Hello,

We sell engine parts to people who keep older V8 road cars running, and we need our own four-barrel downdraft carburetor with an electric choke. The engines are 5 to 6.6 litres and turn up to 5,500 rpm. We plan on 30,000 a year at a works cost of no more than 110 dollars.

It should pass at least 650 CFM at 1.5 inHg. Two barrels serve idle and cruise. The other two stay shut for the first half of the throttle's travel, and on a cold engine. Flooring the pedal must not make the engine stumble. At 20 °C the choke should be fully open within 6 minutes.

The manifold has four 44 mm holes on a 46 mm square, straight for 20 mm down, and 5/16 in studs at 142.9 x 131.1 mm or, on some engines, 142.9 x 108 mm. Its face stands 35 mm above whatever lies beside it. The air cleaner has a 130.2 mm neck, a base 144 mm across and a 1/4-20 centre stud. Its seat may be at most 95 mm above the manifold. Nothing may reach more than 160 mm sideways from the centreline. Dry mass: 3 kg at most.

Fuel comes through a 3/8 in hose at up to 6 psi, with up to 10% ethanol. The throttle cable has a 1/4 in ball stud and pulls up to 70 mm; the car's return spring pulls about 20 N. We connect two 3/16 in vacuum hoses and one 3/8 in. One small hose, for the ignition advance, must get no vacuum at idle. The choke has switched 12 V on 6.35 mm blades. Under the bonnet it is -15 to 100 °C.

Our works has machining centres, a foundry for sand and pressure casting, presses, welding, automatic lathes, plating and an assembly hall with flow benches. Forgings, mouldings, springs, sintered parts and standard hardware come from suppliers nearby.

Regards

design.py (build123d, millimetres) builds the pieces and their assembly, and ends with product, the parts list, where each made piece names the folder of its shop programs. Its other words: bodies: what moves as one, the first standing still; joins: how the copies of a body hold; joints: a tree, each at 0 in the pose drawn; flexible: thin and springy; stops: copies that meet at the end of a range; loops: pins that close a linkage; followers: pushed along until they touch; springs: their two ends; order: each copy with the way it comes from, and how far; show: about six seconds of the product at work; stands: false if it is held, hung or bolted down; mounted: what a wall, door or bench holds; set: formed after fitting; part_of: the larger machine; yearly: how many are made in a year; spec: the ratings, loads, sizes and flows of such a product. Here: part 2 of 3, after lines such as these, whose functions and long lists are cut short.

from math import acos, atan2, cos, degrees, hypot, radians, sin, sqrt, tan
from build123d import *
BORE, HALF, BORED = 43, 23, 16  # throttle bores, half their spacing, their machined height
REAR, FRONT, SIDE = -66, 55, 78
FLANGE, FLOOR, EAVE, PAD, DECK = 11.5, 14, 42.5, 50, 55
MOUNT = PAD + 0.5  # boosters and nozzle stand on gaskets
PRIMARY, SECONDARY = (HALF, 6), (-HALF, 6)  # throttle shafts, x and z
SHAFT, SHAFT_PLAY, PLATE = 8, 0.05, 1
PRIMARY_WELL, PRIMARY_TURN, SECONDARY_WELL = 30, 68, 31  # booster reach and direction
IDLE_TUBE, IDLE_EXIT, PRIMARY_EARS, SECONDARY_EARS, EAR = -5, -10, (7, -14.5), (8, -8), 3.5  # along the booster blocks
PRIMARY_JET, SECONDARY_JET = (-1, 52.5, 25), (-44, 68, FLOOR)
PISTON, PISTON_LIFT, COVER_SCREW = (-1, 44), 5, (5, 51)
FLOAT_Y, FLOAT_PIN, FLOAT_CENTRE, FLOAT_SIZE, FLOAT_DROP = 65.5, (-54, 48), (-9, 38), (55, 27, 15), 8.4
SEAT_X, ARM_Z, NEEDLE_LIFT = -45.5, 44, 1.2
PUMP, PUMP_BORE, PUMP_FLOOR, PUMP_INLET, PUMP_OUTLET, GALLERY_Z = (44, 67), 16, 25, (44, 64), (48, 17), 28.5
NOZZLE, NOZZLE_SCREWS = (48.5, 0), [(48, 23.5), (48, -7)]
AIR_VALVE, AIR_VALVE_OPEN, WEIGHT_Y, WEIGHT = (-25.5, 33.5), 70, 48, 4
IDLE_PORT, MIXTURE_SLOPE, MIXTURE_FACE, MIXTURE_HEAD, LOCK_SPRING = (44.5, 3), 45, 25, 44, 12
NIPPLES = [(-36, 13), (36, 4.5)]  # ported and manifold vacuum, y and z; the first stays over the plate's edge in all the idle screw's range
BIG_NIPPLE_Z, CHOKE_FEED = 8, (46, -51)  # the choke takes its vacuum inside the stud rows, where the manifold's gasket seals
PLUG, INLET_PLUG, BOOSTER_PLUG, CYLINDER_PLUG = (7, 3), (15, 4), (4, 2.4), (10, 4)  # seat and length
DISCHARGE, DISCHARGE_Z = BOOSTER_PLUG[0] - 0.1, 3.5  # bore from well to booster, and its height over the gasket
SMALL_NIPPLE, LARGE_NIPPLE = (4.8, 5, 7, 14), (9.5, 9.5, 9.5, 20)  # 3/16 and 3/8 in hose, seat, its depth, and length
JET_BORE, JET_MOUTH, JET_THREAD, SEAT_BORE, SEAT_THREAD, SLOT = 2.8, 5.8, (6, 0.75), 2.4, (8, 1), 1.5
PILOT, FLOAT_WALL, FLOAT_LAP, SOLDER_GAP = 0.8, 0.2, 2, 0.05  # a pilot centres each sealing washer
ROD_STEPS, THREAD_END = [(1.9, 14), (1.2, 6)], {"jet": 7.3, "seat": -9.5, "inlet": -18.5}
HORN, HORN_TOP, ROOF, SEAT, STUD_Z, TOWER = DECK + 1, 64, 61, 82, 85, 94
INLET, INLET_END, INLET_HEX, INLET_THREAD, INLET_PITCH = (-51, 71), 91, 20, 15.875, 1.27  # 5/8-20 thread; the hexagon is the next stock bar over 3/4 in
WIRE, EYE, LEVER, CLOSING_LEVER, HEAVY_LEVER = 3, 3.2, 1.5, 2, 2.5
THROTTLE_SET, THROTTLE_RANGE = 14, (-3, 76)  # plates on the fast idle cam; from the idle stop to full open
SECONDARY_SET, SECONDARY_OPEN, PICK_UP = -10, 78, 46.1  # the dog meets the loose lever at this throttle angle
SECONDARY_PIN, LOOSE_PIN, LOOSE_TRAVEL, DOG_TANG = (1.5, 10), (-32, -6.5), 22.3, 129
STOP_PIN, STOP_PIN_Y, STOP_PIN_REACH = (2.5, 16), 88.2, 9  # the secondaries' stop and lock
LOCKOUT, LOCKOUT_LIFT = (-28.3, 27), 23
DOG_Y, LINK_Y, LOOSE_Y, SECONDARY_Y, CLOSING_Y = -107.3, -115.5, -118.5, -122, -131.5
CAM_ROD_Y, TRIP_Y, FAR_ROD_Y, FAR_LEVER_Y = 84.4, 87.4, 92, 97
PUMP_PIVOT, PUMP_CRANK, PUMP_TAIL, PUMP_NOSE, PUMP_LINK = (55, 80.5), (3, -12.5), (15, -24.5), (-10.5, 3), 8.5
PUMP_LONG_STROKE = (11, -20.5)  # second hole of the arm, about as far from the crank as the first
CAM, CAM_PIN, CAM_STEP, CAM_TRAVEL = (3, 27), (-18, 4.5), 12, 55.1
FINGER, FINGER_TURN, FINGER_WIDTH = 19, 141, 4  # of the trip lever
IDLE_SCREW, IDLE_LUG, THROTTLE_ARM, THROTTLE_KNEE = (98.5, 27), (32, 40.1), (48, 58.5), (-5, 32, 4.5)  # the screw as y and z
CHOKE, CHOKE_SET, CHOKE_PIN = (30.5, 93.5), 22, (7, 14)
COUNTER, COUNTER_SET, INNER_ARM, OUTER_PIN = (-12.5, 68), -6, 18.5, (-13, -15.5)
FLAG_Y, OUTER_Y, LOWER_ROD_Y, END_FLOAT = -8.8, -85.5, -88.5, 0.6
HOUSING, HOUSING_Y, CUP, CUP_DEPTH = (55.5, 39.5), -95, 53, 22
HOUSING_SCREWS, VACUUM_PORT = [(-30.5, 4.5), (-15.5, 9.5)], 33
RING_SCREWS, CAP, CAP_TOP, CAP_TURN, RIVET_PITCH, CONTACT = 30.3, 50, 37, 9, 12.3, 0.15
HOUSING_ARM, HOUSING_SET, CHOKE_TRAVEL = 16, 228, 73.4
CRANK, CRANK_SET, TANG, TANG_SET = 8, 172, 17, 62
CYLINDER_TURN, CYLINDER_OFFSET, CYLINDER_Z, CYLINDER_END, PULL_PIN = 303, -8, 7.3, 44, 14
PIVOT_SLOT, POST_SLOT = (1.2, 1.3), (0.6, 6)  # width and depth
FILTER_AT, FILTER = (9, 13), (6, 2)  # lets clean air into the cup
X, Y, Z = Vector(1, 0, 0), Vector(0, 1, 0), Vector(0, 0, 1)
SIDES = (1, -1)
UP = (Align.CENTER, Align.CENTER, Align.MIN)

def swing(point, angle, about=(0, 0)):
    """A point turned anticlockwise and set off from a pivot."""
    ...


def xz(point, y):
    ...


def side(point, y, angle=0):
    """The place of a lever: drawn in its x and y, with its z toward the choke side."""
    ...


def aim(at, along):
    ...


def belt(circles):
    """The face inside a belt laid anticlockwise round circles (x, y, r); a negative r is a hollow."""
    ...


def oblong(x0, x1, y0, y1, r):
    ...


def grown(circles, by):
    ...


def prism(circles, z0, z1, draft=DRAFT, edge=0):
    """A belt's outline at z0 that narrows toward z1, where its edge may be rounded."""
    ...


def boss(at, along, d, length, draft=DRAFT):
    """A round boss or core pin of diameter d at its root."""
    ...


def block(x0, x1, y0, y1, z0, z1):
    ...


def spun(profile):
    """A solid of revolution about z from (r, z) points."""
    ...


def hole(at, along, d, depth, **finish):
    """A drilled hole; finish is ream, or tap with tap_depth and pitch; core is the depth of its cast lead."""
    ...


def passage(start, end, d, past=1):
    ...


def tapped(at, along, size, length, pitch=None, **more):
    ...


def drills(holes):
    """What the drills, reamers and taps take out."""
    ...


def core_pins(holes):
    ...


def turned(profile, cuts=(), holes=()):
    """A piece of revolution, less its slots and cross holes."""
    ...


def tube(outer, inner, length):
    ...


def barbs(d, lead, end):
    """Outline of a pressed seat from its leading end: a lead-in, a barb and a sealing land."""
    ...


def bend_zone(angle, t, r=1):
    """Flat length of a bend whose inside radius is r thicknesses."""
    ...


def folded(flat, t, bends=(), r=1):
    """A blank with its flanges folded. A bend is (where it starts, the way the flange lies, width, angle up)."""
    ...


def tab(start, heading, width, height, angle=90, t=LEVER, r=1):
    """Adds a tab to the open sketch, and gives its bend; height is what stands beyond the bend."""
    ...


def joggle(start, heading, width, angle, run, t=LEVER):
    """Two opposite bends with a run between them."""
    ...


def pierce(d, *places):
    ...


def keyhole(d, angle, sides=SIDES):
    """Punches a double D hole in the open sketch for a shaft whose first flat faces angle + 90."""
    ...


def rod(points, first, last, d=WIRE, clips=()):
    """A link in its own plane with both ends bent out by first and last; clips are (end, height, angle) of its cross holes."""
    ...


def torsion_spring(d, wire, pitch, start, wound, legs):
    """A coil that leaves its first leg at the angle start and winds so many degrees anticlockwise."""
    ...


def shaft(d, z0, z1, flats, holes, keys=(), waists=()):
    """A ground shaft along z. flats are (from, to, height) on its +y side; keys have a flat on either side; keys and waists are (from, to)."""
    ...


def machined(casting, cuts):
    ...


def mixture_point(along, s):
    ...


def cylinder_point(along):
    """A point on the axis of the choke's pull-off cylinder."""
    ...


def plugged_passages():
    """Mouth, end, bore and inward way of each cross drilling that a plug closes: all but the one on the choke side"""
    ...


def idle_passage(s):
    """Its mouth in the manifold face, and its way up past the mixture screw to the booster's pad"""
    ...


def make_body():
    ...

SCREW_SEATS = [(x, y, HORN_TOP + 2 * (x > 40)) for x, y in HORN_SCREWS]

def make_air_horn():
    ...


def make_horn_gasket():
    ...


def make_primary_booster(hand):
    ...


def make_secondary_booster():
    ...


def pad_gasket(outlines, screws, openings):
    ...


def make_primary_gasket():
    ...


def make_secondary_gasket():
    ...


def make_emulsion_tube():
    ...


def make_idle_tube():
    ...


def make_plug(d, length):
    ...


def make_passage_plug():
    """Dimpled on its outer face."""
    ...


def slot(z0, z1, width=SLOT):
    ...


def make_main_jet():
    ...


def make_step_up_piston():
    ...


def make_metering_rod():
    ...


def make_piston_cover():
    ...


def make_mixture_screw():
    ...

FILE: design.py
def make_nipple(hose, seat, depth, length):
    r, bore = hose / 2, hose / 2 - 1
    return turned([(bore, length), (r - 0.3, length), (r + 0.3, length - 3), (r, length - 3.4), (r, 0.2), *barbs(seat, -depth, 0)[::-1], (bore, -depth)])



INLET_RELIEF, SEAT_RELIEF = (14.2, 2.5), (6.7, 1.5)  # diameter and width
STRAINER = 11, 2  # diameter and length; it sits in the inner end of the inlet fitting
NEEDLE_SHOULDER = HORN - ARM_Z - 3.26  # so that the tip seats when the float arm is level

NEEDLE_STUD = [(0, 1.2), (0.9, 1.2), (0.6, 0), (1.6, 0)]  # from the shoulder; its dovetail keys the rubber


def relieved(d, relief, width):
    """Outline from a shoulder at z = 0 down over the washer's pilot and the thread's relief."""
    return [(d / 2, 0), (d / 2, -PILOT), (relief / 2, -PILOT), (relief / 2, -PILOT - width), (d / 2, -PILOT - width)]


FITTING = [(3.25, 27), (4.5, 27), (5.35, 25), (5.35, 24), (4.75, 23.1), (4.75, 7.5), (6, 6), (9.8, 6), (11.6, 5), (11.6, 0),  # barb for 3/8 in SAE J30 hose
           *relieved(INLET_THREAD, *INLET_RELIEF), (INLET_THREAD / 2, THREAD_END["inlet"] + 1), (7, THREAD_END["inlet"]),
           *((r, THREAD_END["inlet"] + z) for r, z in ((STRAINER[0] / 2, 0), (STRAINER[0] / 2, STRAINER[1]), (STRAINER[0] / 2 - 0.7, STRAINER[1]), (3.25, STRAINER[1] + 1.55)))]


def make_inlet_fitting():
    with BuildPart() as fitting:
        add(turned(FITTING))
        add(hexagon(INLET_HEX, -20, 27), mode=Mode.INTERSECT)
    return fitting.part


def make_inlet_seat():
    bore, tip = SEAT_BORE / 2, THREAD_END["seat"]
    profile = [(bore, tip), (3.3, tip), (4, tip + 0.7), *relieved(SEAT_THREAD[0], *SEAT_RELIEF)[::-1], (5.5, 0), (5.5, 7), (bore, 7)]
    return turned(profile, [slot(5.5, 7)], [hole((0, 0, 7), -Z, 4.2, 6.5), hole((5.5, 0, 2), -X, 2.5, 12)])


def make_needle():
    """Its foot is coned, so that the float arm bears near its axis at any slant."""
    return turned([*NEEDLE_STUD, (1.6, -1), (2, -1.4), (2, 1.4 - NEEDLE_SHOULDER), (0.6, -NEEDLE_SHOULDER), (0, -NEEDLE_SHOULDER)])


def make_needle_tip():
    return turned([(0, 2.6), (0.4, 2.6), (1.6, 1.4), *NEEDLE_STUD[::-1]])


def float_form(inset, less):
    """Half of the float, inset from its outside. The lid is less all round, and laps into the shell."""
    length, height, width = FLOAT_SIZE
    outline = belt(grown(oblong(-length / 2, length / 2, -height / 2, height / 2, 8), -inset - less))
    solid = Solid.extrude(Pos(0, 0, -FLOAT_LAP / 2) * outline, Z * ((width + FLOAT_LAP) / 2 - inset))
    return solid.fillet(2.5 - inset, solid.edges().group_by(Axis.Z)[-1])


def make_float_half(less=0):
    with BuildPart() as shell:
        add(float_form(0, less))
        add(float_form(FLOAT_WALL, less), mode=Mode.SUBTRACT)
    return shell.part


def make_float_arm():
    t, nose = 0.5, FLOAT_CENTRE[0] - FLOAT_SIZE[0] / 2 - FLOAT_PIN[0] - 1
    with BuildSketch() as flat:
        add(belt(oblong(-3.2, nose, -3.7, 3.7, 0.3)))
        ears = [tab((0, 3.7 * s), 90 * s, 5, 5.5, t=t) for s in SIDES]
        ends = [tab((nose, 0), 0, 6, 8.5, -90, t), tab((-3.15, 0), 180, 4, 9, t=t)]
        pierce(2.1, *((0, s * (3.7 + bend_zone(90, t) + FLOAT_PIN[1] - ARM_Z - 2 * t)) for s in SIDES))
    return folded(flat.sketch, t, ears + ends)


# ---------------------------------------------------------------- throttles and their linkage

PLATE_FLATS = [(s * HALF - BORE / 2, s * HALF + BORE / 2, -PLATE / 2) for s in SIDES]
PLATE_SCREWS = [s * HALF + d for s in SIDES for d in (-11, 11)]
THROTTLE_WAIST = tuple(s * (HALF + BORE / 2 - 1) for s in (-1, 1))  # ends inside the bores, so that the journals seal the barrels' walls


def end_thread(z, way, size=4, length=9):
    return tapped((0, 0, z), Z * way, size, length)


def plate_threads(places, face):
    return [tapped((0, face, z), -Y, 3, 7) for z in places]

def make_primary_shaft():
    far, near = -FAR_LEVER_Y - 2.3, -CLOSING_Y + 1.3
    holes = [end_thread(far, 1), end_thread(near, -1), *plate_threads(PLATE_SCREWS, -PLATE / 2)]
    return shaft(SHAFT, far, near, PLATE_FLATS, holes, keys=[(far, -FAR_LEVER_Y), (-CLOSING_Y, near)], waists=[THROTTLE_WAIST])

def make_secondary_shaft():
    near = -SECONDARY_Y + 1.3
    holes = [end_thread(near, -1), *plate_threads(PLATE_SCREWS, -PLATE / 2), hole((*swing((4, 0), -SECONDARY_SET), -STOP_PIN_Y), swing((-1, 0), -SECONDARY_SET), STOP_PIN[0], 9)]
    return shaft(SHAFT, -STOP_PIN_Y - 4, near, PLATE_FLATS, holes, keys=[(-SECONDARY_Y, near)], waists=[THROTTLE_WAIST])


def make_throttle_plate():
    """An ellipse that just fills its bore at the slant of the shut secondaries."""
    slant = radians(-SECONDARY_SET)
    with BuildSketch() as flat:
        Ellipse((BORE - 0.03 - PLATE * sin(slant)) / cos(slant) / 2, (BORE - 0.1) / 2)
        pierce(3.3, (0, 11), (0, -11))
    return folded(flat.sketch, PLATE)


def make_throttle_lever():
    """The cable arm hooks over the idle screw. At full throttle its knee meets the stop, and its round end unloads a shut choke."""
    eye, elbow, screw = swing((THROTTLE_ARM[0], 0), THROTTLE_ARM[1]), (17, *THROTTLE_KNEE[1:]), CAM[0] - PRIMARY[0]
    with BuildSketch() as flat:
        add([belt([(0, 0, 7), THROTTLE_KNEE]), belt([THROTTLE_KNEE, elbow]), belt([elbow, (*eye, 7)])])
        add([belt([(0, 0, 9), (*PUMP_CRANK, 4.6)]), belt([(-24.5, 2.5, 1.5), (-1, 5, 4), (0, IDLE_SCREW[1] - PRIMARY[1], 3), (-23, 9, 2)])])
        bend = tab((screw, 1), -90, 11.5, 11, t=HEAVY_LEVER)
        keyhole(SHAFT, THROTTLE_SET + 180)
        pierce(EYE, PUMP_CRANK)
        pierce(6.5, eye)  # 1/4 in ball stud
        pierce(4, (-6, 13))
        pierce(5.2, (screw, bend[0][1] - bend_zone(90, HEAVY_LEVER) - 5.2))
    return folded(flat.sketch, HEAVY_LEVER, [bend])


def make_dog():
    """Loose on the primary shaft. Its spring holds it against the closing lever; its wide tang picks up the loose lever."""
    with BuildSketch() as flat:
        add([belt([(0, 0, 8.5), (*swing((9, -5.75), DOG_TANG), 0), (*swing((9, 5.75), DOG_TANG), 0)]), belt(oblong(-6.4, -2.4, -9, 0, 0))])
        bends = [tab(swing((10, 0), DOG_TANG), DOG_TANG, 11.5, 11), tab(swing((9.5, 0), 5), 5, 6, 7), tab((-4.4, -9.5), -90, 4, 7.5)]
        pierce(SHAFT + 0.1, (0, 0))
    return folded(flat.sketch, LEVER, bends)


def make_loose_lever():
    with BuildSketch() as flat:
        add(belt([(0, 0, 8.5), (-10.5, -2.75, -2), (-22, -1.75, -3), (*LOOSE_PIN, 4.7), (-22, -8.5, 5), (-14, -13.5, -3), (-6, -7, 2.5)]))
        pierce(10.1, (0, 0))
        pierce(EYE, LOOSE_PIN)
        pierce(4, (-22, -9))
    return folded(flat.sketch, LEVER)


def make_lever_hub():
    shoulder, length = DOG_Y - 1.7 - LOOSE_Y, DOG_Y - 1.9 - CLOSING_Y
    return turned([(4.015, length), (5, length), (5, shoulder), (6, shoulder), (6, 0), (4.015, 0)])


def make_closing_lever():
    """Fast on the primary shaft. Its tab carries the dog spring; at idle its horn pushes sticking secondaries to within a degree of shut."""
    with BuildSketch() as flat:
        add(belt([(0, 0, 8.5), (-8.3, 7.5, -2), (-13, 12.5, -7), (-27.1, 13.2, 4), (-14.5, 6.5, 12), (-8.3, -7.5, -2)]))
        add(belt(oblong(-7, -4.35, -13, -3, 0.8)))
        bends = [*joggle((-8.6, 0), 180, 11, -30, 2, CLOSING_LEVER), tab((0.65, -9), -90, 6, 17, -90, CLOSING_LEVER)]
        keyhole(SHAFT, THROTTLE_SET + 180)
        pierce(4, (-17.6, -0.5))
    return folded(flat.sketch, CLOSING_LEVER, bends)


def make_secondary_lever():
    neck, heading = (13, 17.3), -32
    with BuildSketch() as flat:
        add(belt([(0, 0, 8), (*swing((-1, -5.5), heading, neck), -2), (*swing((0, -3.5), heading, neck), 0), (*swing((0, 3.5), heading, neck), 0), (5.5, 16.5, 7.4), (-7.5, 9, -3.5)]))
        add(Rot(0, 0, 228) * belt([(0, 0, 7), (10, 0, 3)]))
        shoe = swing((bend_zone(90, LEVER) + 4.5, 0), heading, neck)
        add(Pos(shoe) * Rot(0, 0, heading) * belt(oblong(-3.5, 3.5, -10, 8, 1.5)))
        bends = [tab(neck, heading, 7, 4), (swing((0, 4), heading, shoe), heading + 90, 7, 35), (swing((0, -4), heading, shoe), heading - 90, 7, 30), tab(swing((12, 0), 228), 228, 5, 12.5, -90)]
        keyhole(SHAFT, SECONDARY_SET + 180)
        pierce(EYE, SECONDARY_PIN)
    return folded(flat.sketch, LEVER, bends)


LINK_ENDS = swing(SECONDARY_PIN, 0, SECONDARY), swing(LOOSE_PIN, 0, PRIMARY)
LINK_CLIPS = (0, LINK_Y - SECONDARY_Y + 2.1, -10), (-1, LINK_Y - LOOSE_Y + 2.1, 50)


def make_secondary_link():
    return rod([LINK_ENDS[0], (-8, 17), LINK_ENDS[1]], LINK_CLIPS[0][1] + 2.4, LINK_CLIPS[1][1] + 2.4, clips=LINK_CLIPS)


def make_dog_spring():
    return torsion_spring(14.7, 1.7, 2.1, 32.7, 3 * 360 + 211, (12, 12))


def make_secondary_spring():
    return torsion_spring(15.2, 1, 1.6, 132, -12 * 360 - 221, (9, 12.5))


def make_return_spring():
    return torsion_spring(16, 1.6, 1.7, 142.5, -6 * 360 - 306.5, (15, 28))


# ---------------------------------------------------------------- air valve

VALVE_SCREWS = [s * HALF + d for s in SIDES for d in (-9, 9)]


def make_air_valve_shaft(staked=True):
    end = WEIGHT_Y + WEIGHT + (0 if staked else 1.1)
    part = shaft(6, -end, end, [(-end, -WEIGHT_Y, 2.2), *((s * HALF - 19.5, s * HALF + 19.5, 2.2) for s in SIDES), (WEIGHT_Y, end, 2.2)], plate_threads(VALVE_SCREWS, 2.2))
    return part + [boss((0, 0, s * end), Z * s, 7, 0.75, 0) for s in SIDES] if staked else part


def make_air_valve_plate():
    with BuildSketch() as flat:
        with Locations((SECONDARY[0] - AIR_VALVE[0], 0)):
            Circle(20.7)
        Rectangle(30, 38.6, align=(Align.MIN, Align.CENTER), mode=Mode.INTERSECT)
        with Locations((SECONDARY[0] - AIR_VALVE[0], 0)):
            Circle(19)
        pierce(3.3, (0, 9), (0, -9))
    return folded(flat.sketch, 0.8)


def make_air_valve_weight():
    with BuildSketch() as flat:
        add(belt([(0, 0, 7.2), *((*swing((32 - r, 0), angle), r) for angle, r in ((154.2, 5), (173, 10), (191, 5)))]))
        keyhole(6, 0, sides=[1])
    return folded(flat.sketch, WEIGHT)


# ---------------------------------------------------------------- accelerator pump

PUMP_EYE = swing(PUMP_NOSE, 0, PUMP_PIVOT)
CUP_Z, STEM_EYE_Z = 44, PUMP_EYE[1] - PUMP_LINK


def make_pump_stem():
    top = STEM_EYE_Z - CUP_Z + 3
    return turned([(0, top), (2, top), (2, 16.65), (1.6, 16.65), (1.6, 16), (2, 16), (2, 0), (4.5, 0), (4.5, -1.5), (0, -1.5)], holes=[hole((0, 2, top - 3), -Y, 2.1, 5)])


def make_pump_cup():
    return turned([(1.95, 0), (5.5, 0), (7.1, -3), (8.15, -3), (7.5, 2), (1.95, 2)])


def make_pump_link():
    return rod([(PUMP[0], STEM_EYE_Z), PUMP_EYE], 7, -4.5, 2)


def make_pump_arm():
    heading, run = -48, 9.5
    stretch = 2 * bend_zone(90, LEVER) + run - 3 * LEVER  # what the joggle takes out of the flat
    eyes = [swing((stretch, 0), heading, p) for p in (PUMP_LONG_STROKE, PUMP_TAIL)]
    knee = swing((stretch + 15, 0), heading)
    with BuildSketch() as flat:
        add([belt([(0, 0, 5.5), (*PUMP_NOSE, 3.2)]), Rot(0, 0, heading) * belt(oblong(0, stretch + 16, -4, 4, 1)), belt([(*p, 4) for p in (knee, *eyes)])])
        pierce(6.1, (0, 0))
        pierce(2.2, PUMP_NOSE)
        pierce(EYE, *eyes)
    return folded(flat.sketch, LEVER, joggle(swing((5.8, 0), heading), heading, 8, -90, run))


PUMP_ENDS = swing(PUMP_CRANK, 0, PRIMARY), swing(PUMP_TAIL, 0, PUMP_PIVOT)
PUMP_CLIPS = (0, FAR_ROD_Y - FAR_LEVER_Y - HEAVY_LEVER - 0.6, 90), (-1, FAR_ROD_Y - TRIP_Y + 0.6, 180)
PIVOT_SHOULDER, CAM_SHOULDER = LEVER + 0.2, 2 * LEVER + 0.3  # one lever turns on the first, two on the second


def make_pump_rod():
    return rod([PUMP_ENDS[0], (76, 40), PUMP_ENDS[1]], PUMP_CLIPS[0][1] - 2, PUMP_CLIPS[1][1] + 2, clips=PUMP_CLIPS)


def make_pivot_screw(shoulder=PIVOT_SHOULDER):
    tip = shoulder + 6
    return turned([(0, tip), (1.6, tip), (2, tip - 0.4), (2, shoulder), (2.98, shoulder), (2.98, 0), (4.5, 0), (4.5, -2.8), (0, -2.8)], [slot(-2.8, PIVOT_SLOT[1] - 2.8, PIVOT_SLOT[0])])


NOZZLE_EARS, NOZZLE_BLOCK = [(x - NOZZLE[0], y, 3.7) for x, y in NOZZLE_SCREWS], oblong(-6.5, 3.3, -4.5, 4.5, 1.5)
NOZZLE_INLET, NOZZLE_FEED = (-1.6, 0), (PUMP_OUTLET[0] - NOZZLE[0], PUMP_OUTLET[1])
NOZZLE_GROOVE = prism([(*NOZZLE_INLET, 1.1), (NOZZLE_FEED[0], NOZZLE_FEED[1] - 2, 1.1)], 0, 1.5, 8)  # it starts off centre, so that the lifted check ball cannot cover it


def nozzle_casting():
    with BuildPart() as nozzle:
        add([prism(NOZZLE_EARS, 0, EAR), prism(NOZZLE_BLOCK, 0, 7)])
        add(NOZZLE_GROOVE, mode=Mode.SUBTRACT)
    return nozzle.part


def nozzle_holes():
    jets = [passage((-6.8, s * 2.6, 2.8), (*NOZZLE_INLET, 4.2), 0.8, 0) for s in SIDES]
    return [hole((x, y, EAR), -Z, 3.4, EAR + 1) for x, y, _ in NOZZLE_EARS] + [hole((*NOZZLE_INLET, 0), Z, 3, 4.8), *jets]


def make_nozzle_gasket():
    return pad_gasket([NOZZLE_EARS, NOZZLE_BLOCK], [p[:2] for p in NOZZLE_EARS], belt([(*NOZZLE_FEED, 2.2), (*NOZZLE_INLET, 1.5)]))


def make_pump_nozzle():
    return machined(nozzle_casting(), drills(nozzle_holes()))


# ---------------------------------------------------------------- choke plate and linkage

def make_choke_shaft():
    return shaft(6, -50, 50, [(-43.6, 43.6, 0)], plate_threads((-24, 24), 0))


def make_choke_plate():
    with BuildSketch() as flat:
        add(belt([(-19.4, -34.3, 9), (0.2, -29.3, 14), (0.2, 29.3, 14), (-19.4, 34.3, 9)]))
        pierce(3.3, (0, 24), (0, -24))
    return folded(flat.sketch, 1, [((-15, 0), 180, 86.6, -12)])


def make_choke_bracket():
    t, zone = 1.2, bend_zone(90, 1.2)
    riser, shelf = 3.8, 2.5
    flag = 3 * zone + riser + shelf
    pin = flag + CHOKE_PIN[1] - (1 + 5 * t + riser)
    with BuildSketch() as flat:
        add([belt(oblong(5, 12.5, -6, flag + 1.5, 1)), belt(oblong(1.5, 12.5, flag + 0.2, pin + 4, 0.8))])
        pierce(EYE, (CHOKE_PIN[0], pin))
    return folded(flat.sketch, t, [((8.75, y), 90, 7.5, angle) for y, angle in ((0, 90), (zone + riser, -90), (2 * zone + riser + shelf, 90))])


def make_countershaft():
    far, near = -TRIP_Y - 1.3, -OUTER_Y + 1.3
    holes = [end_thread(far, 1, 3, 7), end_thread(near, -1, 3, 7), *plate_threads([15.5], 2.2)]
    return shaft(6, far, near, [(8.5, 20, 2.2)], holes, keys=[(far, -TRIP_Y), (-OUTER_Y, near)], waists=[(-77, 75)])


def make_inner_lever():
    t = 1.2
    rise = INNER_ARM - 2.2 - 2 * t
    with BuildSketch() as flat:
        add(belt([(0, 0, 3.5), (0, 4.3 + bend_zone(90, t) + rise, 3.5)]))
        pierce(3.3, (0, 0))
        pierce(EYE, (0, 4.3 + bend_zone(90, t) + rise))
    return folded(flat.sketch, t, [((0, 4.3), 90, 7, 90)])


UPPER_ENDS = swing((0, INNER_ARM), COUNTER_SET, COUNTER), swing(CHOKE_PIN, CHOKE_SET, CHOKE)
UPPER_CLIPS = (0, 4.8, -100), (-1, 4.8, 20)


def make_upper_rod():
    return rod([UPPER_ENDS[0], (-4, 93.5), (24, 108.5), UPPER_ENDS[1]], 6.5, 6.5, clips=UPPER_CLIPS)


def make_outer_lever():
    angle, run = 60, 4.3
    stretch = 2 * bend_zone(angle, LEVER) + run - 3 * LEVER * sin(radians(angle)) - run * cos(radians(angle))
    heading, reach = degrees(atan2(OUTER_PIN[1], OUTER_PIN[0])), hypot(*OUTER_PIN) + stretch
    with BuildSketch() as flat:
        add(Rot(0, 0, heading) * belt([(0, 0, 6.2), (9, -9, -4), (reach - 0.5, 0, 5), (9, 9, -4)]))
        keyhole(6, COUNTER_SET)
        pierce(EYE, swing((reach, 0), heading))
    return folded(flat.sketch, LEVER, joggle(swing((8.5, 0), heading), heading, 10, angle, run))


LOWER_ENDS = swing(OUTER_PIN, 0, COUNTER), swing((HOUSING_ARM, 0), HOUSING_SET, HOUSING)
LOWER_CLIPS = (0, 5, 5), (-1, -5.1, 180)


def make_lower_rod():
    return rod([LOWER_ENDS[0], (-24.5, 33.5), (9.5, 38), (20, 32), (33, 33), LOWER_ENDS[1]], 7, -7.1, clips=LOWER_CLIPS)


def plain_lever(pin, flat_angle, *corners):
    with BuildSketch() as flat:
        add(belt([(0, 0, 6), *corners, (*pin, 4)]))
        keyhole(6, flat_angle)
        pierce(EYE, pin)
    return folded(flat.sketch, LEVER)


def make_fast_idle_lever():
    return plain_lever(CAM_PIN, COUNTER_SET, (3, 10, 4), (-17, 10, 4))


def make_trip_lever():
    """Turns with the choke. Its finger lifts the cam as the choke shuts, and reaches on into the way of the throttle lever."""
    with BuildSketch() as flat:
        add([belt([(0, 0, 6), (*CAM_PIN, 4)]), Rot(0, 0, FINGER_TURN) * belt([(0, 0, 6), (FINGER - 1.5, -FINGER_WIDTH / 2, 0), (FINGER - 1.5, 5, 0)])])
        finger = tab(swing((FINGER, 0), FINGER_TURN), FINGER_TURN, FINGER_WIDTH, FAR_LEVER_Y + HEAVY_LEVER + 1 - TRIP_Y - 2 * LEVER, -90)
        pierce(6.1, (0, 0))
        pierce(EYE, CAM_PIN)
    return folded(flat.sketch, LEVER, [finger])


def make_fast_idle_cam():
    """Loose on its screw, with its heavy tail on the trip lever's finger: the choke can open while the fast idle screw holds the cam."""
    tail = 4.3
    with BuildSketch() as flat:
        Circle(7)
        add(Rot(0, 0, FINGER_TURN) * Pos(0, -FINGER_WIDTH / 2) * belt([(0, -2, 2), (FINGER + 1.5, -tail, tail)]))
        for radius, start, span in ((CAM_STEP, 258, 28), (CAM_STEP - 0.5, 244, 20), (CAM_STEP - 1, 232, 20)):
            add(Face(Wire([Edge.make_circle(radius, Plane.XY, start, start + span), *Wire.make_polygon([swing((radius, 0), start + span), (0, 0), swing((radius, 0), start)], False).edges()])))
        pierce(6.1, (0, 0))
    return folded(flat.sketch, LEVER)


def make_lockout():
    """Its weight holds its foot over the secondaries' pin, until the trip lever of the half-open choke presses its tail down."""
    with BuildSketch() as flat:
        add([belt([(0, 0, 4), (-3, -18.6, 0.8), (1.15, -18.6, 0.8)]), belt([(0, 0, 3), (*swing((19, 0), -26.5), 1.2)]), belt([(0, 0, 5.5), (-16, 2, 6.5)])])
        pierce(6.1, (0, 0))
    return folded(flat.sketch, LEVER)


CAM_ENDS = swing(CAM_PIN, 0, COUNTER), swing(CAM_PIN, 0, CAM)
CAM_CLIPS = (0, -5.1, 0), (-1, -5.1, 0)


def make_cam_rod():
    return rod(CAM_ENDS, -7, -7, clips=CAM_CLIPS)


# ---------------------------------------------------------------- choke housing and cap

HOUSING_HOLLOWS = [boss(swing((28.5, 0), 120 * k), Z, 4, 12) for k in range(3)] + [boss((*cylinder_point(VACUUM_PORT), -18), Z, 6.2, 1.15, 2)]  # cored ribs and the O-ring's recess


def housing_casting():
    with BuildPart() as housing:
        add(boss((0, 0, 0), Z, CUP + 0.8, CUP_DEPTH, 1))
        add([prism([(*swing((RING_SCREWS, 0), 120 * k), 4), (*swing((22, 0), 120 * k), 6)], 0, CUP_DEPTH, 0.7) for k in range(3)])
        add([boss((*swing((RING_SCREWS, 0), 120 * k), CUP_DEPTH), Z, 7.2, 1.1) for k in range(3)])
        add([prism([(*HOUSING_SCREWS[0], 5.5), (-24, 4, 5)], 0, -4), boss((*HOUSING_SCREWS[0], 0), -Z, 11, 13)])
        add([prism([(-6, -37.5, 3.5), (12, -32.5, 2.5)], 0, 17), prism([(-4, -35, 2.5), (10, -31, 2.5), (8, -22, 3), (-6, -22, 3)], 0, 3), boss((16.5, -33, 0), Z, 11, 17)])
        add(boss((0, 0, 2.5), Z, CUP - 5.6, CUP_DEPTH, -1), mode=Mode.SUBTRACT)
        barrel = Plane.YZ * Solid.extrude(belt([(CYLINDER_OFFSET, CYLINDER_Z, 7), (CYLINDER_OFFSET - 7.3, 0, 0), (CYLINDER_OFFSET + 7.3, 0, 0)]), Z * 60)
        add(Rot(0, 0, CYLINDER_TURN) * (barrel & prism(oblong(PULL_PIN, CYLINDER_END + 0.2, -30, 30, 1), 0, 16)))
        add([boss((0, 0, 2), Z, 9.2, 3.8), boss((0, 0, 0), -Z, 10.4, 9.3), boss((*HOUSING_SCREWS[1], 0), -Z, 9, 13), boss((*cylinder_point(VACUUM_PORT), 0), -Z, 9, 18, 0.7)])
        add([boss((*swing((11, 6.7), HOUSING_SET + CHOKE_TRAVEL), 0), -Z, 4.5, 11.5), boss((*FILTER_AT, 0), -Z, 11, FILTER[1])])  # stop of the open choke and seat of the filter
        add([*core_pins(housing_holes()), *HOUSING_HOLLOWS], mode=Mode.SUBTRACT)
    return housing.part


def housing_holes():
    holes = [tapped((*swing((RING_SCREWS, 0), 120 * k), CUP_DEPTH + 1.1), -Z, 3, 8) for k in range(3)]
    holes += [hole((*p, -13), Z, 4.5, depth, core=12) for p, depth in zip(HOUSING_SCREWS, (13.5, 16))] + [hole((0, 0, -9.3), Z, 5.8, 17, ream=6, core=13), hole((16.5, -33, 17), -Z, 4, 2.5)]
    port = (*cylinder_point(VACUUM_PORT), -18)
    cylinder = hole((*cylinder_point(CYLINDER_END + 0.5), CYLINDER_Z), swing((-1, 0), CYLINDER_TURN), 9.8, CYLINDER_END - PULL_PIN + 2, ream=10, core=CYLINDER_END - PULL_PIN - 1)
    inlet = (*FILTER_AT, -FILTER[1])
    return holes + [cylinder, hole(port, Z, 3.2, 16, core=15.5), hole(port, Z, 2.5, 22), hole(inlet, Z, 5.8, FILTER[1], ream=FILTER[0]), hole(inlet, Z, 4, 5.5)]


def make_choke_housing():
    return machined(housing_casting(), drills(housing_holes()))


def make_housing_shaft():
    return shaft(6, -10.8, 7.3, [], [end_thread(7.3, -1, 3, 19.5)], keys=[(-10.8, -9.5), (6, 7.3)])


def make_housing_lever():
    return plain_lever(swing((HOUSING_ARM, 0), HOUSING_SET), 0)


def make_spiral_lever():
    with BuildSketch() as flat:
        add([belt([(0, 0, 6), (*swing((CRANK, 0), CRANK_SET), 3)]), Rot(0, 0, TANG_SET) * belt([(0, 0, 5), (TANG - 4.5, 0, 2)])])
        bend = tab(swing((TANG - 2.25, 0), TANG_SET), TANG_SET, 2, 17)
        keyhole(6, 0)
        pierce(1.7, swing((CRANK, 0), CRANK_SET))
    return folded(flat.sketch, LEVER, [bend])


def make_tang_sleeve():
    """Insulates the spiral lever's tang from the spiral's eye."""
    return turned([(0, 0), (1.68, 0), (1.68, 8), (0, 8)], [block(-0.73, 0.73, -0.98, 0.98, -1, 9)])


def make_pull_off_piston():
    """Its skirt covers the vacuum port after 3 mm, and its bleed hole then ends the pull"""
    skirt = PULL_PIN + 2.2 - VACUUM_PORT
    holes = [hole((2, 0, 0), -X, 1.7, 4.5), hole((0, 0, skirt), Z, 7, -skirt - 6), hole((2.6, 0, -2.5), -Z, 1, 4.5)]
    return turned([(0, 2.5), (1.5, 2.5), (1.5, -2.5), (4.6, -2.5), (4.96, -2.9), (4.96, skirt), (0, skirt)], holes=holes)

def make_piston_link():
    return rod([swing((CRANK, 0), CRANK_SET), cylinder_point(PULL_PIN)], 5, 5.5, 1.5)

def make_choke_cap():
    inside = CAP_TOP - 3
    with BuildPart() as cap:
        add(spun([(0, CAP_TOP), (CAP / 2 - 0.2, CAP_TOP), (CAP / 2 + 0.1, CUP_DEPTH + 1.5), (26.3, CUP_DEPTH + 1.5), (26.35, CUP_DEPTH), (22.4, CUP_DEPTH), (22, inside), (0, inside)]))
        fillet(cap.edges().group_by(Axis.Z)[-1], 1)
        add([prism([(0, 0, 5.8), (0, -RIVET_PITCH, 5.8), (5, -RIVET_PITCH - 4.8, 1), (5, 4.8, 1)], CAP_TOP, CAP_TOP + 1.2, 8)])
        add([boss((0, 0, inside), -Z, 20.5, 4, 2), *(boss((0, s * RIVET_PITCH, inside), -Z, 7.4, 4, 2) for s in SIDES)])
        add([boss((0, 0, inside - 4), Z, 16.5, 4, 2), boss((0, RIVET_PITCH, CAP_TOP), -Z, 6.4, 1, 5)], mode=Mode.SUBTRACT)
        add([boss((0, k * RIVET_PITCH, 29), Z, 3.1, 11, 0) for k in (-1, 0, 1)], mode=Mode.SUBTRACT)
    return cap.part


def make_cap_ring():
    with BuildSketch() as flat:
        add(belt([c for k in range(3) for c in ((*swing((RING_SCREWS, 0), 120 * k), 4.2), (0, 0, 30))]))
        pierce(CAP + 0.6, (0, 0))
        pierce(3.3, *(swing((RING_SCREWS, 0), 120 * k) for k in range(3)))
    return folded(flat.sketch, LEVER)


def make_blade():
    with BuildSketch() as flat:  # 6.35 x 0.8 blade
        add([belt([(0, 0, 3.75), (5.5, -3.25, 0.5), (5.5, 3.25, 0.5)]), belt([(4, -2.7, 0.475), (13, -2.2, 0.975), (13, 2.2, 0.975), (4, 2.7, 0.475)])])
        pierce(3.1, (0, 0))
        pierce(1.6, (9.6, 0))
    return folded(flat.sketch, 0.8, [((4, 0), 0, 7.5, 30)])


def make_heater_contact():
    with BuildSketch() as flat:
        Rectangle(5, 7)
        fingers = [tab((2.7 * s, 0), 90 - 90 * s, 4.5, 5.1, -27, CONTACT, r=2) for s in SIDES]
        pierce(3.1, (0, 0))
    return folded(flat.sketch, CONTACT, fingers, r=2)


def make_heat_plate():
    with BuildSketch() as flat:
        add(belt([(0, -RIVET_PITCH, 3.5), (0, 0, 10), (0, RIVET_PITCH, 3.5), (0, 0, 10)]))
        pierce(3.1, (0, RIVET_PITCH), (0, 0), (0, -RIVET_PITCH))
    return folded(flat.sketch, 1)


def make_spiral_post():
    return turned([(0, 1), (1.52, 1), (1.52, 0), (2.5, 0), (2.5, -9), (0, -9)], [slot(-9, POST_SLOT[1] - 9, POST_SLOT[0])])


# ---------------------------------------------------------------- bought parts

def make_spiral():
    """Bimetal strip: a tongue in the post's slot, half turns that grow by one step, and an eye for the lever's tang."""
    pitch, turns, t = 1.25, 17, 0.5
    step = pitch / 2
    with BuildPart() as spiral:
        with BuildSketch():
            for k in range(turns):
                radius, centre = 3.75 + step * k, -step * (k % 2)
                half = Face(Wire.make_circle(radius + t / 2), [Wire.make_circle(radius - t / 2)]) & Pos(0, -20 * (-1) ** k) * Face.make_rect(60, 40)
                add(Pos(centre, 0) * half)
            add([belt(oblong(-4, 2.4, -t / 2, t / 2, 0.1)), belt([(13.75, 0, t / 2), (TANG - 2, 0, t / 2)])])
            with Locations((TANG, 0)):
                Circle(1.72 + t)
                Circle(1.72, mode=Mode.SUBTRACT)
        extrude(amount=6)
    return spiral.part


def hexagon(flats, z0, z1):
    return Solid.extrude(Face(Wire.make_polygon([(*swing((flats / sqrt(3), 0), 60 * k), z0) for k in range(6)])), Z * (z1 - z0))


def hexalobular(size, z0, z1):
    lobes = [c for k in range(6) for c in ((*swing((0.4 * size, 0), 60 * k), 0.1 * size), (*swing((0.54 * size, 0), 60 * k + 30), -0.17 * size))]
    return prism(lobes, z0, z1, 0)


def screw(head, d, length, recess, size):
    """head: its outline above the bearing face, as (r, z)."""
    top = head[-1][1]
    return turned([(0, -length), (d / 2 - 0.4, -length), (d / 2, 0.4 - length), (d / 2, 0), *head, (0, top)], [recess(size, top * 0.45, top)])


def cap_screw(d, length, recess=hexagon):
    r, size = {3: (2.75, 2.5), 4: (3.5, 3.95), 5: (4.25, 4)}[d]
    return screw([(r, 0), (r, 0.9 * d), (r - 0.1 * d, d)], d, length, recess, size)


def button_screw(d, length):
    r, h = 0.95 * d, 0.55 * d
    return screw([(r, 0), (r, 0.15 * h), (0.9 * r, 0.42 * h), (0.7 * r, 0.75 * h), (0.42 * r, h)], d, length, hexagon, 2)


def pan_screw(d, length):
    r, h, size = {3: (2.8, 2.4, 2.8), 4: (4, 3.1, 3.95)}[d]
    return screw([(r, 0), (r, 0.55 * h), (0.85 * r, 0.82 * h), (0.55 * r, h)], d, length, hexalobular, size)


def hexagon_screw(length):
    """M3."""
    with BuildPart() as piece:
        add(spun([(0, -length), (1.15, -length), (1.5, 0.35 - length), (1.5, 0), (2.75, 0), (3.2, 0.35), (3.2, 1.65), (2.75, 2), (0, 2)]))
        add(hexagon(5.5, -length, 2), mode=Mode.INTERSECT)
    return piece.part


def make_weld_nut():
    """M5; its three projections have melted"""
    with BuildPart() as piece:
        add(spun([(2.5, 0), (5.3, 0), (5.3, 3.5), (4.5, 4), (2.5, 4)]))
        add(hexagon(9, 0, 4), mode=Mode.INTERSECT)
    return piece.part


def flange_screw(d, length):
    flats, r, h = {3: (5.5, 4, 3), 4: (6.35, 4.7, 3.6)}[d]
    with BuildPart() as piece:
        add(spun([(0, -length), (d / 2 - 0.4, -length), (d / 2, 0.4 - length), (d / 2, 0), (r, 0), (r, 0.5), (r - 0.8, 0.8), (0, 0.8)]))
        add(hexagon(flats, 0.7, h) & spun([(0, 0), (r, 0), (r, h - 1), (flats / 2 - 0.1, h), (flats / 2 - 0.7, h), (flats / 2 - 0.9, h - 0.3), (0, h - 0.3)]))
    return piece.part


def rivet(grip):
    """Semi-tubular and flat-headed, with its hollow end rolled over."""
    head, roll = [(2.8, 0), (2.8, 0.6), (2.4, 0.9), (0, 0.9)], [(0, 2), (1.05, 1.7), (1.05, -0.2), (1.5, -0.7), (2.1, -0.7), (2.5, 0), (1.5, 0)]
    return turned([(1.5, 0), *head, *((r, z - grip) for r, z in roll)])


def dowel(d, length):
    return turned([(0, 0), (0.4 * d, 0), (d / 2, 0.1 * d), (d / 2, length - 0.1 * d), (0.4 * d, length), (0, length)])


def spring_pin(d, length):
    return tube(d, 0.6 * d, length) - block(-0.1, 0.1, -d, 0, 0, length)


def make_hairpin():
    with BuildPart() as clip:
        with BuildLine() as path:
            Line((3.5, 0), (-3.6, 0))
            JernArc((-3.6, 0), (-1, 0), 1.1, -180)
            Spline((-3.6, 2.2), (-2, 1.4), (0, 1.9), (1.9, 1.2), (3.5, 2.2), tangents=[(1, 0), (1, 1)])
        with BuildSketch(Plane((3.5, 0, 0), z_dir=X)):
            Circle(0.35)
        sweep(path=path.line)
    return clip.part


def make_e_clip():
    return tube(7, 3.2, 0.6) - block(1, 4, -1.3, 1.3, 0, 1)


# Coil springs as wire, outside, active coils, free and fitted length
SPRINGS = {"Step up spring": (0.35, 5.5, 10, 21, 16.15), "Pump return spring": (0.8, 9, 6, 23, CUP_Z - 1.5 - PUMP_FLOOR - 1.6), "Pump drive spring": (0.7, 7, 6, 17, 13.2),
           "Lock spring": (0.9, 7.3, 5, 16, LOCK_SPRING), "Mixture spring": (0.9, 7.3, 8, 25, MIXTURE_HEAD - MIXTURE_FACE)}


def make_spring(name):
    wire, outer, _, _, fitted = SPRINGS[name]
    return tube(outer, outer - 2 * wire, fitted)


# ---------------------------------------------------------------- assembly

def on_flat(place, height, z):
    """The place of what lies on a shaft's flat."""
    return place * Pos(0, height, z) * Rot(-90, 0, 0)


PRIMARY_AT, SECONDARY_AT = side(PRIMARY, 0, THROTTLE_SET + 180), side(SECONDARY, 0, SECONDARY_SET + 180)
VALVE_AT, CHOKE_AT, COUNTER_AT = side(AIR_VALVE, 0), side(CHOKE, 0, CHOKE_SET), side(COUNTER, 0, COUNTER_SET)
HOUSING_AT, CAP_AT = side(HOUSING, HOUSING_Y), side(HOUSING, HOUSING_Y, CAP_TURN)
PRIMARIES = [Pos(HALF, s * HALF, MOUNT) * Rot(0, 0, s * PRIMARY_TURN) for s in SIDES]
SECONDARIES = [Pos(-HALF, s * HALF, MOUNT) * Rot(0, 0, 180) for s in SIDES]
WELLS = [p * Pos(PRIMARY_WELL, 0) for p in PRIMARIES] + [p * Pos(SECONDARY_WELL, 0) for p in SECONDARIES]
BOOSTER_SCREWS = [w * Pos(0, s * y, EAR) for w, s, ears in zip(WELLS, SIDES * 2, [PRIMARY_EARS] * 2 + [SECONDARY_EARS] * 2) for y in ears]
RODS = {"Secondary link": (LINK_ENDS, LINK_Y, LINK_CLIPS), "Upper rod": (UPPER_ENDS, FLAG_Y + WIRE, UPPER_CLIPS), "Lower rod": (LOWER_ENDS, LOWER_ROD_Y, LOWER_CLIPS),
        "Pump rod": (PUMP_ENDS, FAR_ROD_Y, PUMP_CLIPS), "Cam rod": (CAM_ENDS, CAM_ROD_Y, CAM_CLIPS)}  # each has a hairpin at either end
CLIPS = [side(ends[end], y - z, angle) for ends, y, clips in RODS.values() for end, z, angle in clips]
PUMP_ARM_Y, CAM_Y, CYLINDER = 75, TRIP_Y + LEVER + 0.1, Vector(swing((1, 0), CYLINDER_TURN))
IDLE_SEAT, FAST_IDLE_SEAT = Vector(IDLE_LUG[1], *IDLE_SCREW), Vector(CAM[0], FAR_LEVER_Y - HEAVY_LEVER - 5.2, PRIMARY[1] - 4)
NEEDLES = [Pos(SEAT_X, s * FLOAT_Y, ARM_Z + 0.5 - NEEDLE_LIFT + NEEDLE_SHOULDER) for s in SIDES]
MIXTURE = xz(swing((1, 0), MIXTURE_SLOPE), 0)
LOCK_SPRINGS = [(IDLE_SEAT, X), (FAST_IDLE_SEAT, -Z)]
UNDER = Pos(0, 0, PAD - MOUNT)  # a gasket under its booster
DROPPED = side(FLOAT_PIN, 0, -FLOAT_DROP) * side(FLOAT_PIN, 0).inverse()
DOG_SPRING_AT, SECONDARY_SPRING_AT, RETURN_SPRING_AT = side(PRIMARY, -109.9), side(SECONDARY, -100.8), side(PRIMARY, 92.3)

if __name__ == "__main__":
    throttle_plate, plate_screw, shaft_screw, lever_screw = make_throttle_plate(), button_screw(3, 4), flange_screw(4, 8), flange_screw(3, 6)
    horn_screw, booster_screw, ring_screw, stop_screw = cap_screw(4, 16, hexalobular), cap_screw(3, 8), pan_screw(3, 8), cap_screw(5, 25)
    plug, booster_plug, jet, lock_spring, hairpin = make_passage_plug(), make_plug(*BOOSTER_PLUG), make_main_jet(), make_spring("Lock spring"), make_hairpin()
    secondary_booster, emulsion_tube, mixture_screw = make_secondary_booster(), make_emulsion_tube(), make_mixture_screw()
    assembly = Compound(children=[
        Location() * make_body(),  # Body-1
        Pos(0, 0, DECK) * make_horn_gasket(),  # Horn gasket-1
        Location() * make_air_horn(),  # Air horn-1
        *[Pos(p) * horn_screw for p in SCREW_SEATS],  # Horn screw
        *[aim(mouth + way * 3.2, way) * plug for mouth, _, _, way in plugged_passages()],  # Plug
        aim(xz(INLET, INLET_END - 4), -Y) * make_plug(*INLET_PLUG),  # Inlet plug-1
        *[aim((FRONT, y, z), X) * make_nipple(*SMALL_NIPPLE) for y, z in NIPPLES],  # Small nipple
        aim((FRONT, 0, BIG_NIPPLE_Z), X) * make_nipple(*LARGE_NIPPLE),  # Large nipple-1
        PRIMARY_AT * make_primary_shaft(),  # Primary shaft-1
        SECONDARY_AT * make_secondary_shaft(),  # Secondary shaft-1
        aim(xz(SECONDARY, STOP_PIN_Y) - X * STOP_PIN_REACH, X) * spring_pin(*STOP_PIN),  # Stop pin-1
        *[on_flat(p, -PLATE / 2, s * HALF) * throttle_plate for p in (PRIMARY_AT, SECONDARY_AT) for s in SIDES],  # Throttle plate
        *[on_flat(p, PLATE / 2, z) * plate_screw for p in (PRIMARY_AT, SECONDARY_AT) for z in PLATE_SCREWS],  # Plate screw
        side(PRIMARY, DOG_Y) * make_dog(),  # Dog-1
        DOG_SPRING_AT * make_dog_spring(),  # Dog spring-1
        side(PRIMARY, DOG_Y - 1.7) * make_lever_hub(),  # Lever hub-1
        side(PRIMARY, LOOSE_Y) * make_loose_lever(),  # Loose lever-1
        side(PRIMARY, CLOSING_Y) * make_closing_lever(),  # Closing lever-1
        side(LINK_ENDS[0], LINK_Y) * make_secondary_link(),  # Secondary link-1
        SECONDARY_SPRING_AT * make_secondary_spring(),  # Secondary spring-1
        side(SECONDARY, SECONDARY_Y) * make_secondary_lever(),  # Secondary lever-1
        RETURN_SPRING_AT * make_return_spring(),  # Return spring-1
        side(PRIMARY, FAR_LEVER_Y + HEAVY_LEVER) * make_throttle_lever(),  # Throttle lever-1
        *[p * shaft_screw for p in (side(PRIMARY, CLOSING_Y - CLOSING_LEVER, 30), side(SECONDARY, SECONDARY_Y - LEVER, 20), aim(xz(PRIMARY, FAR_LEVER_Y + HEAVY_LEVER), Y))],  # Shaft screw
        *[Pos(COVER_SCREW[0], s * COVER_SCREW[1], TOWER + 0.8) * flange_screw(3, 8) for s in SIDES],  # Cover screw
        *[p * hairpin for p in CLIPS],  # Hairpin
        *[aim(mixture_point(MIXTURE_HEAD, s), -MIXTURE) * mixture_screw for s in SIDES],  # Mixture screw
        *[aim(mixture_point(MIXTURE_FACE, s), MIXTURE) * make_spring("Mixture spring") for s in SIDES],  # Mixture spring
        *[aim(p + way * LOCK_SPRING, way) * stop_screw for p, way in LOCK_SPRINGS],  # Speed screw
        Pos(FAST_IDLE_SEAT + Z * HEAVY_LEVER) * make_weld_nut(),  # Fast idle nut-1
        *[aim(p, way) * lock_spring for p, way in LOCK_SPRINGS],  # Lock spring
        *[aim((x, s * y, z), -Z) * jet for x, y, z in (PRIMARY_JET, SECONDARY_JET) for s in SIDES],  # Main jet
        VALVE_AT * make_air_valve_shaft(),  # Air valve shaft-1
        *[on_flat(VALVE_AT, 2.2, s * HALF) * make_air_valve_plate() for s in SIDES],  # Air valve plate
        *[on_flat(VALVE_AT, 3, z) * plate_screw for z in VALVE_SCREWS],  # Plate screw
        *[side(AIR_VALVE, y) * make_air_valve_weight() for y in (WEIGHT_Y + WEIGHT, -WEIGHT_Y)],  # Air valve weight
        *[p * turn * make_primary_gasket() for p, turn in zip(PRIMARIES, (UNDER, Rot(180, 0, 0)))],  # Primary gasket
        *[p * UNDER * make_secondary_gasket() for p in SECONDARIES],  # Secondary gasket
        PRIMARIES[0] * make_primary_booster(1),  # Left booster-1
        PRIMARIES[1] * make_primary_booster(-1),  # Right booster-1
        *[p * secondary_booster for p in SECONDARIES],  # Secondary booster
        *[w * Pos(0, 0, -23.8) * emulsion_tube for w in WELLS],  # Emulsion tube
        *[w * Pos(0, s * IDLE_TUBE, -23) * make_idle_tube() for w, s in zip(WELLS, SIDES)],  # Idle tube
        *[w * aim((3, 0, DISCHARGE_Z), -X) * booster_plug for w in WELLS],  # Booster plug
        *[aim(mouth + up * 3.8, up) * booster_plug for mouth, up in map(idle_passage, SIDES)],  # Booster plug
        *[p * booster_screw for p in BOOSTER_SCREWS + [Pos(x, y, MOUNT + EAR) for x, y in NOZZLE_SCREWS]],  # Booster screw
        Pos(*NOZZLE, MOUNT) * UNDER * make_nozzle_gasket(),  # Nozzle gasket-1
        Pos(*NOZZLE, MOUNT) * make_pump_nozzle(),  # Pump nozzle-1
        *[Pos(*p, z) * Sphere(2) for p, z in ((PUMP_INLET, PUMP_FLOOR - 4.03), (PUMP_OUTLET, PAD - 13.03))],  # Check ball
        Pos(*PUMP_OUTLET, PAD - 11.03) * dowel(4, 10),  # Check weight-1
        Pos(*PUMP, PUMP_FLOOR) * tube(12, 6.4, 1.6),  # Ball retainer-1
        Pos(*PUMP, PUMP_FLOOR + 1.6) * make_spring("Pump return spring"),  # Pump return spring-1
        Pos(*PUMP, CUP_Z) * make_pump_stem(),  # Pump stem-1
        Pos(*PUMP, CUP_Z) * make_pump_cup(),  # Pump cup-1
        Pos(*PUMP, CUP_Z + 2) * tube(9, 4.3, 0.8),  # Cup washer-1
        Pos(*PUMP, CUP_Z + 2.8) * make_spring("Pump drive spring"),  # Pump drive spring-1
        Pos(*PUMP, CUP_Z + 16.02) * make_e_clip(),  # Stem clip-1
        side((PUMP[0], STEM_EYE_Z), PUMP_ARM_Y - 3.6) * make_pump_link(),  # Pump link-1
        side(PUMP_PIVOT, PUMP_ARM_Y - 0.1) * make_pump_arm(),  # Pump arm-1
        side(PUMP_ENDS[0], FAR_ROD_Y) * make_pump_rod(),  # Pump rod-1

        *[side(p, y) * make_pivot_screw() for p, y in ((PUMP_PIVOT, PUMP_ARM_Y), (LOCKOUT, CAM_Y))],  # Pivot screw

        side(CAM, TRIP_Y - 0.1 + CAM_SHOULDER) * make_pivot_screw(CAM_SHOULDER),  # Cam screw-1
        side(INLET, -INLET_END) * tube(22, 16, 1),  # Inlet washer-1
        side(INLET, -INLET_END - 1) * make_inlet_fitting(),  # Inlet fitting-1
        side(INLET, -INLET_END - 1) * Pos(0, 0, THREAD_END["inlet"]) * tube(STRAINER[0] + 0.04, STRAINER[0] - 1.4, STRAINER[1]),  # Inlet strainer-1
        *[Pos(SEAT_X, s * FLOAT_Y, HORN - 1) * tube(11, 8.1, 1) for s in SIDES],  # Seat washer
        *[aim((SEAT_X, s * FLOAT_Y, HORN - 1), -Z) * make_inlet_seat() for s in SIDES],  # Inlet seat
        *[p * make_needle() for p in NEEDLES],  # Needle
        *[p * make_needle_tip() for p in NEEDLES],  # Needle tip
        *[DROPPED * Pos(FLOAT_PIN[0], s * FLOAT_Y, ARM_Z) * make_float_arm() for s in SIDES],  # Float arm
        *[DROPPED * side(FLOAT_CENTRE, s * FLOAT_Y) * make_float_half() for s in SIDES],  # Float shell
        *[DROPPED * side(FLOAT_CENTRE, s * FLOAT_Y) * Rot(180, 0, 0) * make_float_half(FLOAT_WALL + SOLDER_GAP) for s in SIDES],  # Float lid
        *[side(FLOAT_PIN, s * FLOAT_Y + 8) * dowel(2, 16) for s in SIDES],  # Float pin
        *[Pos(PISTON[0], s * PISTON[1], TOWER - 30.15) * make_spring("Step up spring") for s in SIDES],  # Step up spring
        *[Pos(PISTON[0], s * PISTON[1], TOWER) * Rot(0, 180, 0) * make_step_up_piston() for s in SIDES],  # Step up piston
        *[Pos(PISTON[0], s * PISTON[1], TOWER - 3) * Rot(0, 0, 90 - 90 * s) * make_metering_rod() for s in SIDES],  # Metering rod
        *[Pos(COVER_SCREW[0], s * COVER_SCREW[1], TOWER + 0.4 - 0.4 * s) * Rot(90 - 90 * s, 0, 0) * make_piston_cover() for s in SIDES],  # Piston cover
        CHOKE_AT * make_choke_shaft(),  # Choke shaft-1
        on_flat(CHOKE_AT, 0, 0) * make_choke_plate(),  # Choke plate-1
        on_flat(CHOKE_AT, 1, 8.5 - FLAG_Y) * make_choke_bracket(),  # Choke bracket-1
        COUNTER_AT * make_countershaft(),  # Countershaft-1
        on_flat(COUNTER_AT, 2.2, 6.7 - FLAG_Y) * make_inner_lever(),  # Inner lever-1
        *[p * hexagon_screw(4) for p in (on_flat(CHOKE_AT, 1, 24), on_flat(CHOKE_AT, 1, -24))],  # Choke screw
        side(UPPER_ENDS[0], FLAG_Y + WIRE) * make_upper_rod(),  # Upper rod-1
        side(COUNTER, OUTER_Y) * make_outer_lever(),  # Outer lever-1
        side(LOWER_ENDS[0], LOWER_ROD_Y) * make_lower_rod(),  # Lower rod-1
        side(COUNTER, TRIP_Y + LEVER) * make_fast_idle_lever(),  # Fast idle lever-1
        side(CAM_ENDS[0], CAM_ROD_Y) * make_cam_rod(),  # Cam rod-1
        side(CAM, TRIP_Y + LEVER) * make_trip_lever(),  # Trip lever-1
        side(CAM, CAM_Y + LEVER) * make_fast_idle_cam(),  # Fast idle cam-1
        side(LOCKOUT, TRIP_Y + LEVER) * make_lockout(),  # Lockout-1
        *[p * lever_screw for p in (side(COUNTER, OUTER_Y - LEVER, 35), aim(xz(COUNTER, TRIP_Y + LEVER), Y), HOUSING_AT * Pos(0, 0, 7.5), HOUSING_AT * aim((0, 0, -11), -Z), on_flat(COUNTER_AT, 3.4, 6.7 - FLAG_Y))],  # Lever screw
        HOUSING_AT * Pos(*cylinder_point(VACUUM_PORT), -17.42) * Torus(2.25, 0.75),  # Port ring-1
        HOUSING_AT * make_choke_housing(),  # Choke housing-1
        HOUSING_AT * Pos(*FILTER_AT, -FILTER[1]) * Cylinder(FILTER[0] / 2 + 0.02, FILTER[1], align=UP),  # Choke filter-1
        HOUSING_AT * Pos(HOUSING_SCREWS[0]) * pan_screw(4, 20),  # Lug screw-1
        HOUSING_AT * Pos(*HOUSING_SCREWS[1], 2.5) * pan_screw(4, 25),  # Housing screw-1
        HOUSING_AT * make_housing_shaft(),  # Housing shaft-1
        HOUSING_AT * Pos(0, 0, -11) * make_housing_lever(),  # Housing lever-1
        HOUSING_AT * Pos(0, 0, 6) * make_spiral_lever(),  # Spiral lever-1
        HOUSING_AT * Pos(0, 0, 19) * Rot(0, 0, TANG_SET) * Pos(TANG, 0) * make_tang_sleeve(),  # Tang sleeve-1
        HOUSING_AT * Pos(*swing((CRANK, 0), CRANK_SET), 4) * make_piston_link(),  # Piston link-1
        HOUSING_AT * Location(Plane((*cylinder_point(PULL_PIN), CYLINDER_Z), x_dir=Z, z_dir=-CYLINDER)) * make_pull_off_piston(),  # Pull off piston-1
        HOUSING_AT * aim((*cylinder_point(CYLINDER_END - 3), CYLINDER_Z), -CYLINDER) * make_plug(*CYLINDER_PLUG),  # Cylinder plug-1
        CAP_AT * make_choke_cap(),  # Choke cap-1
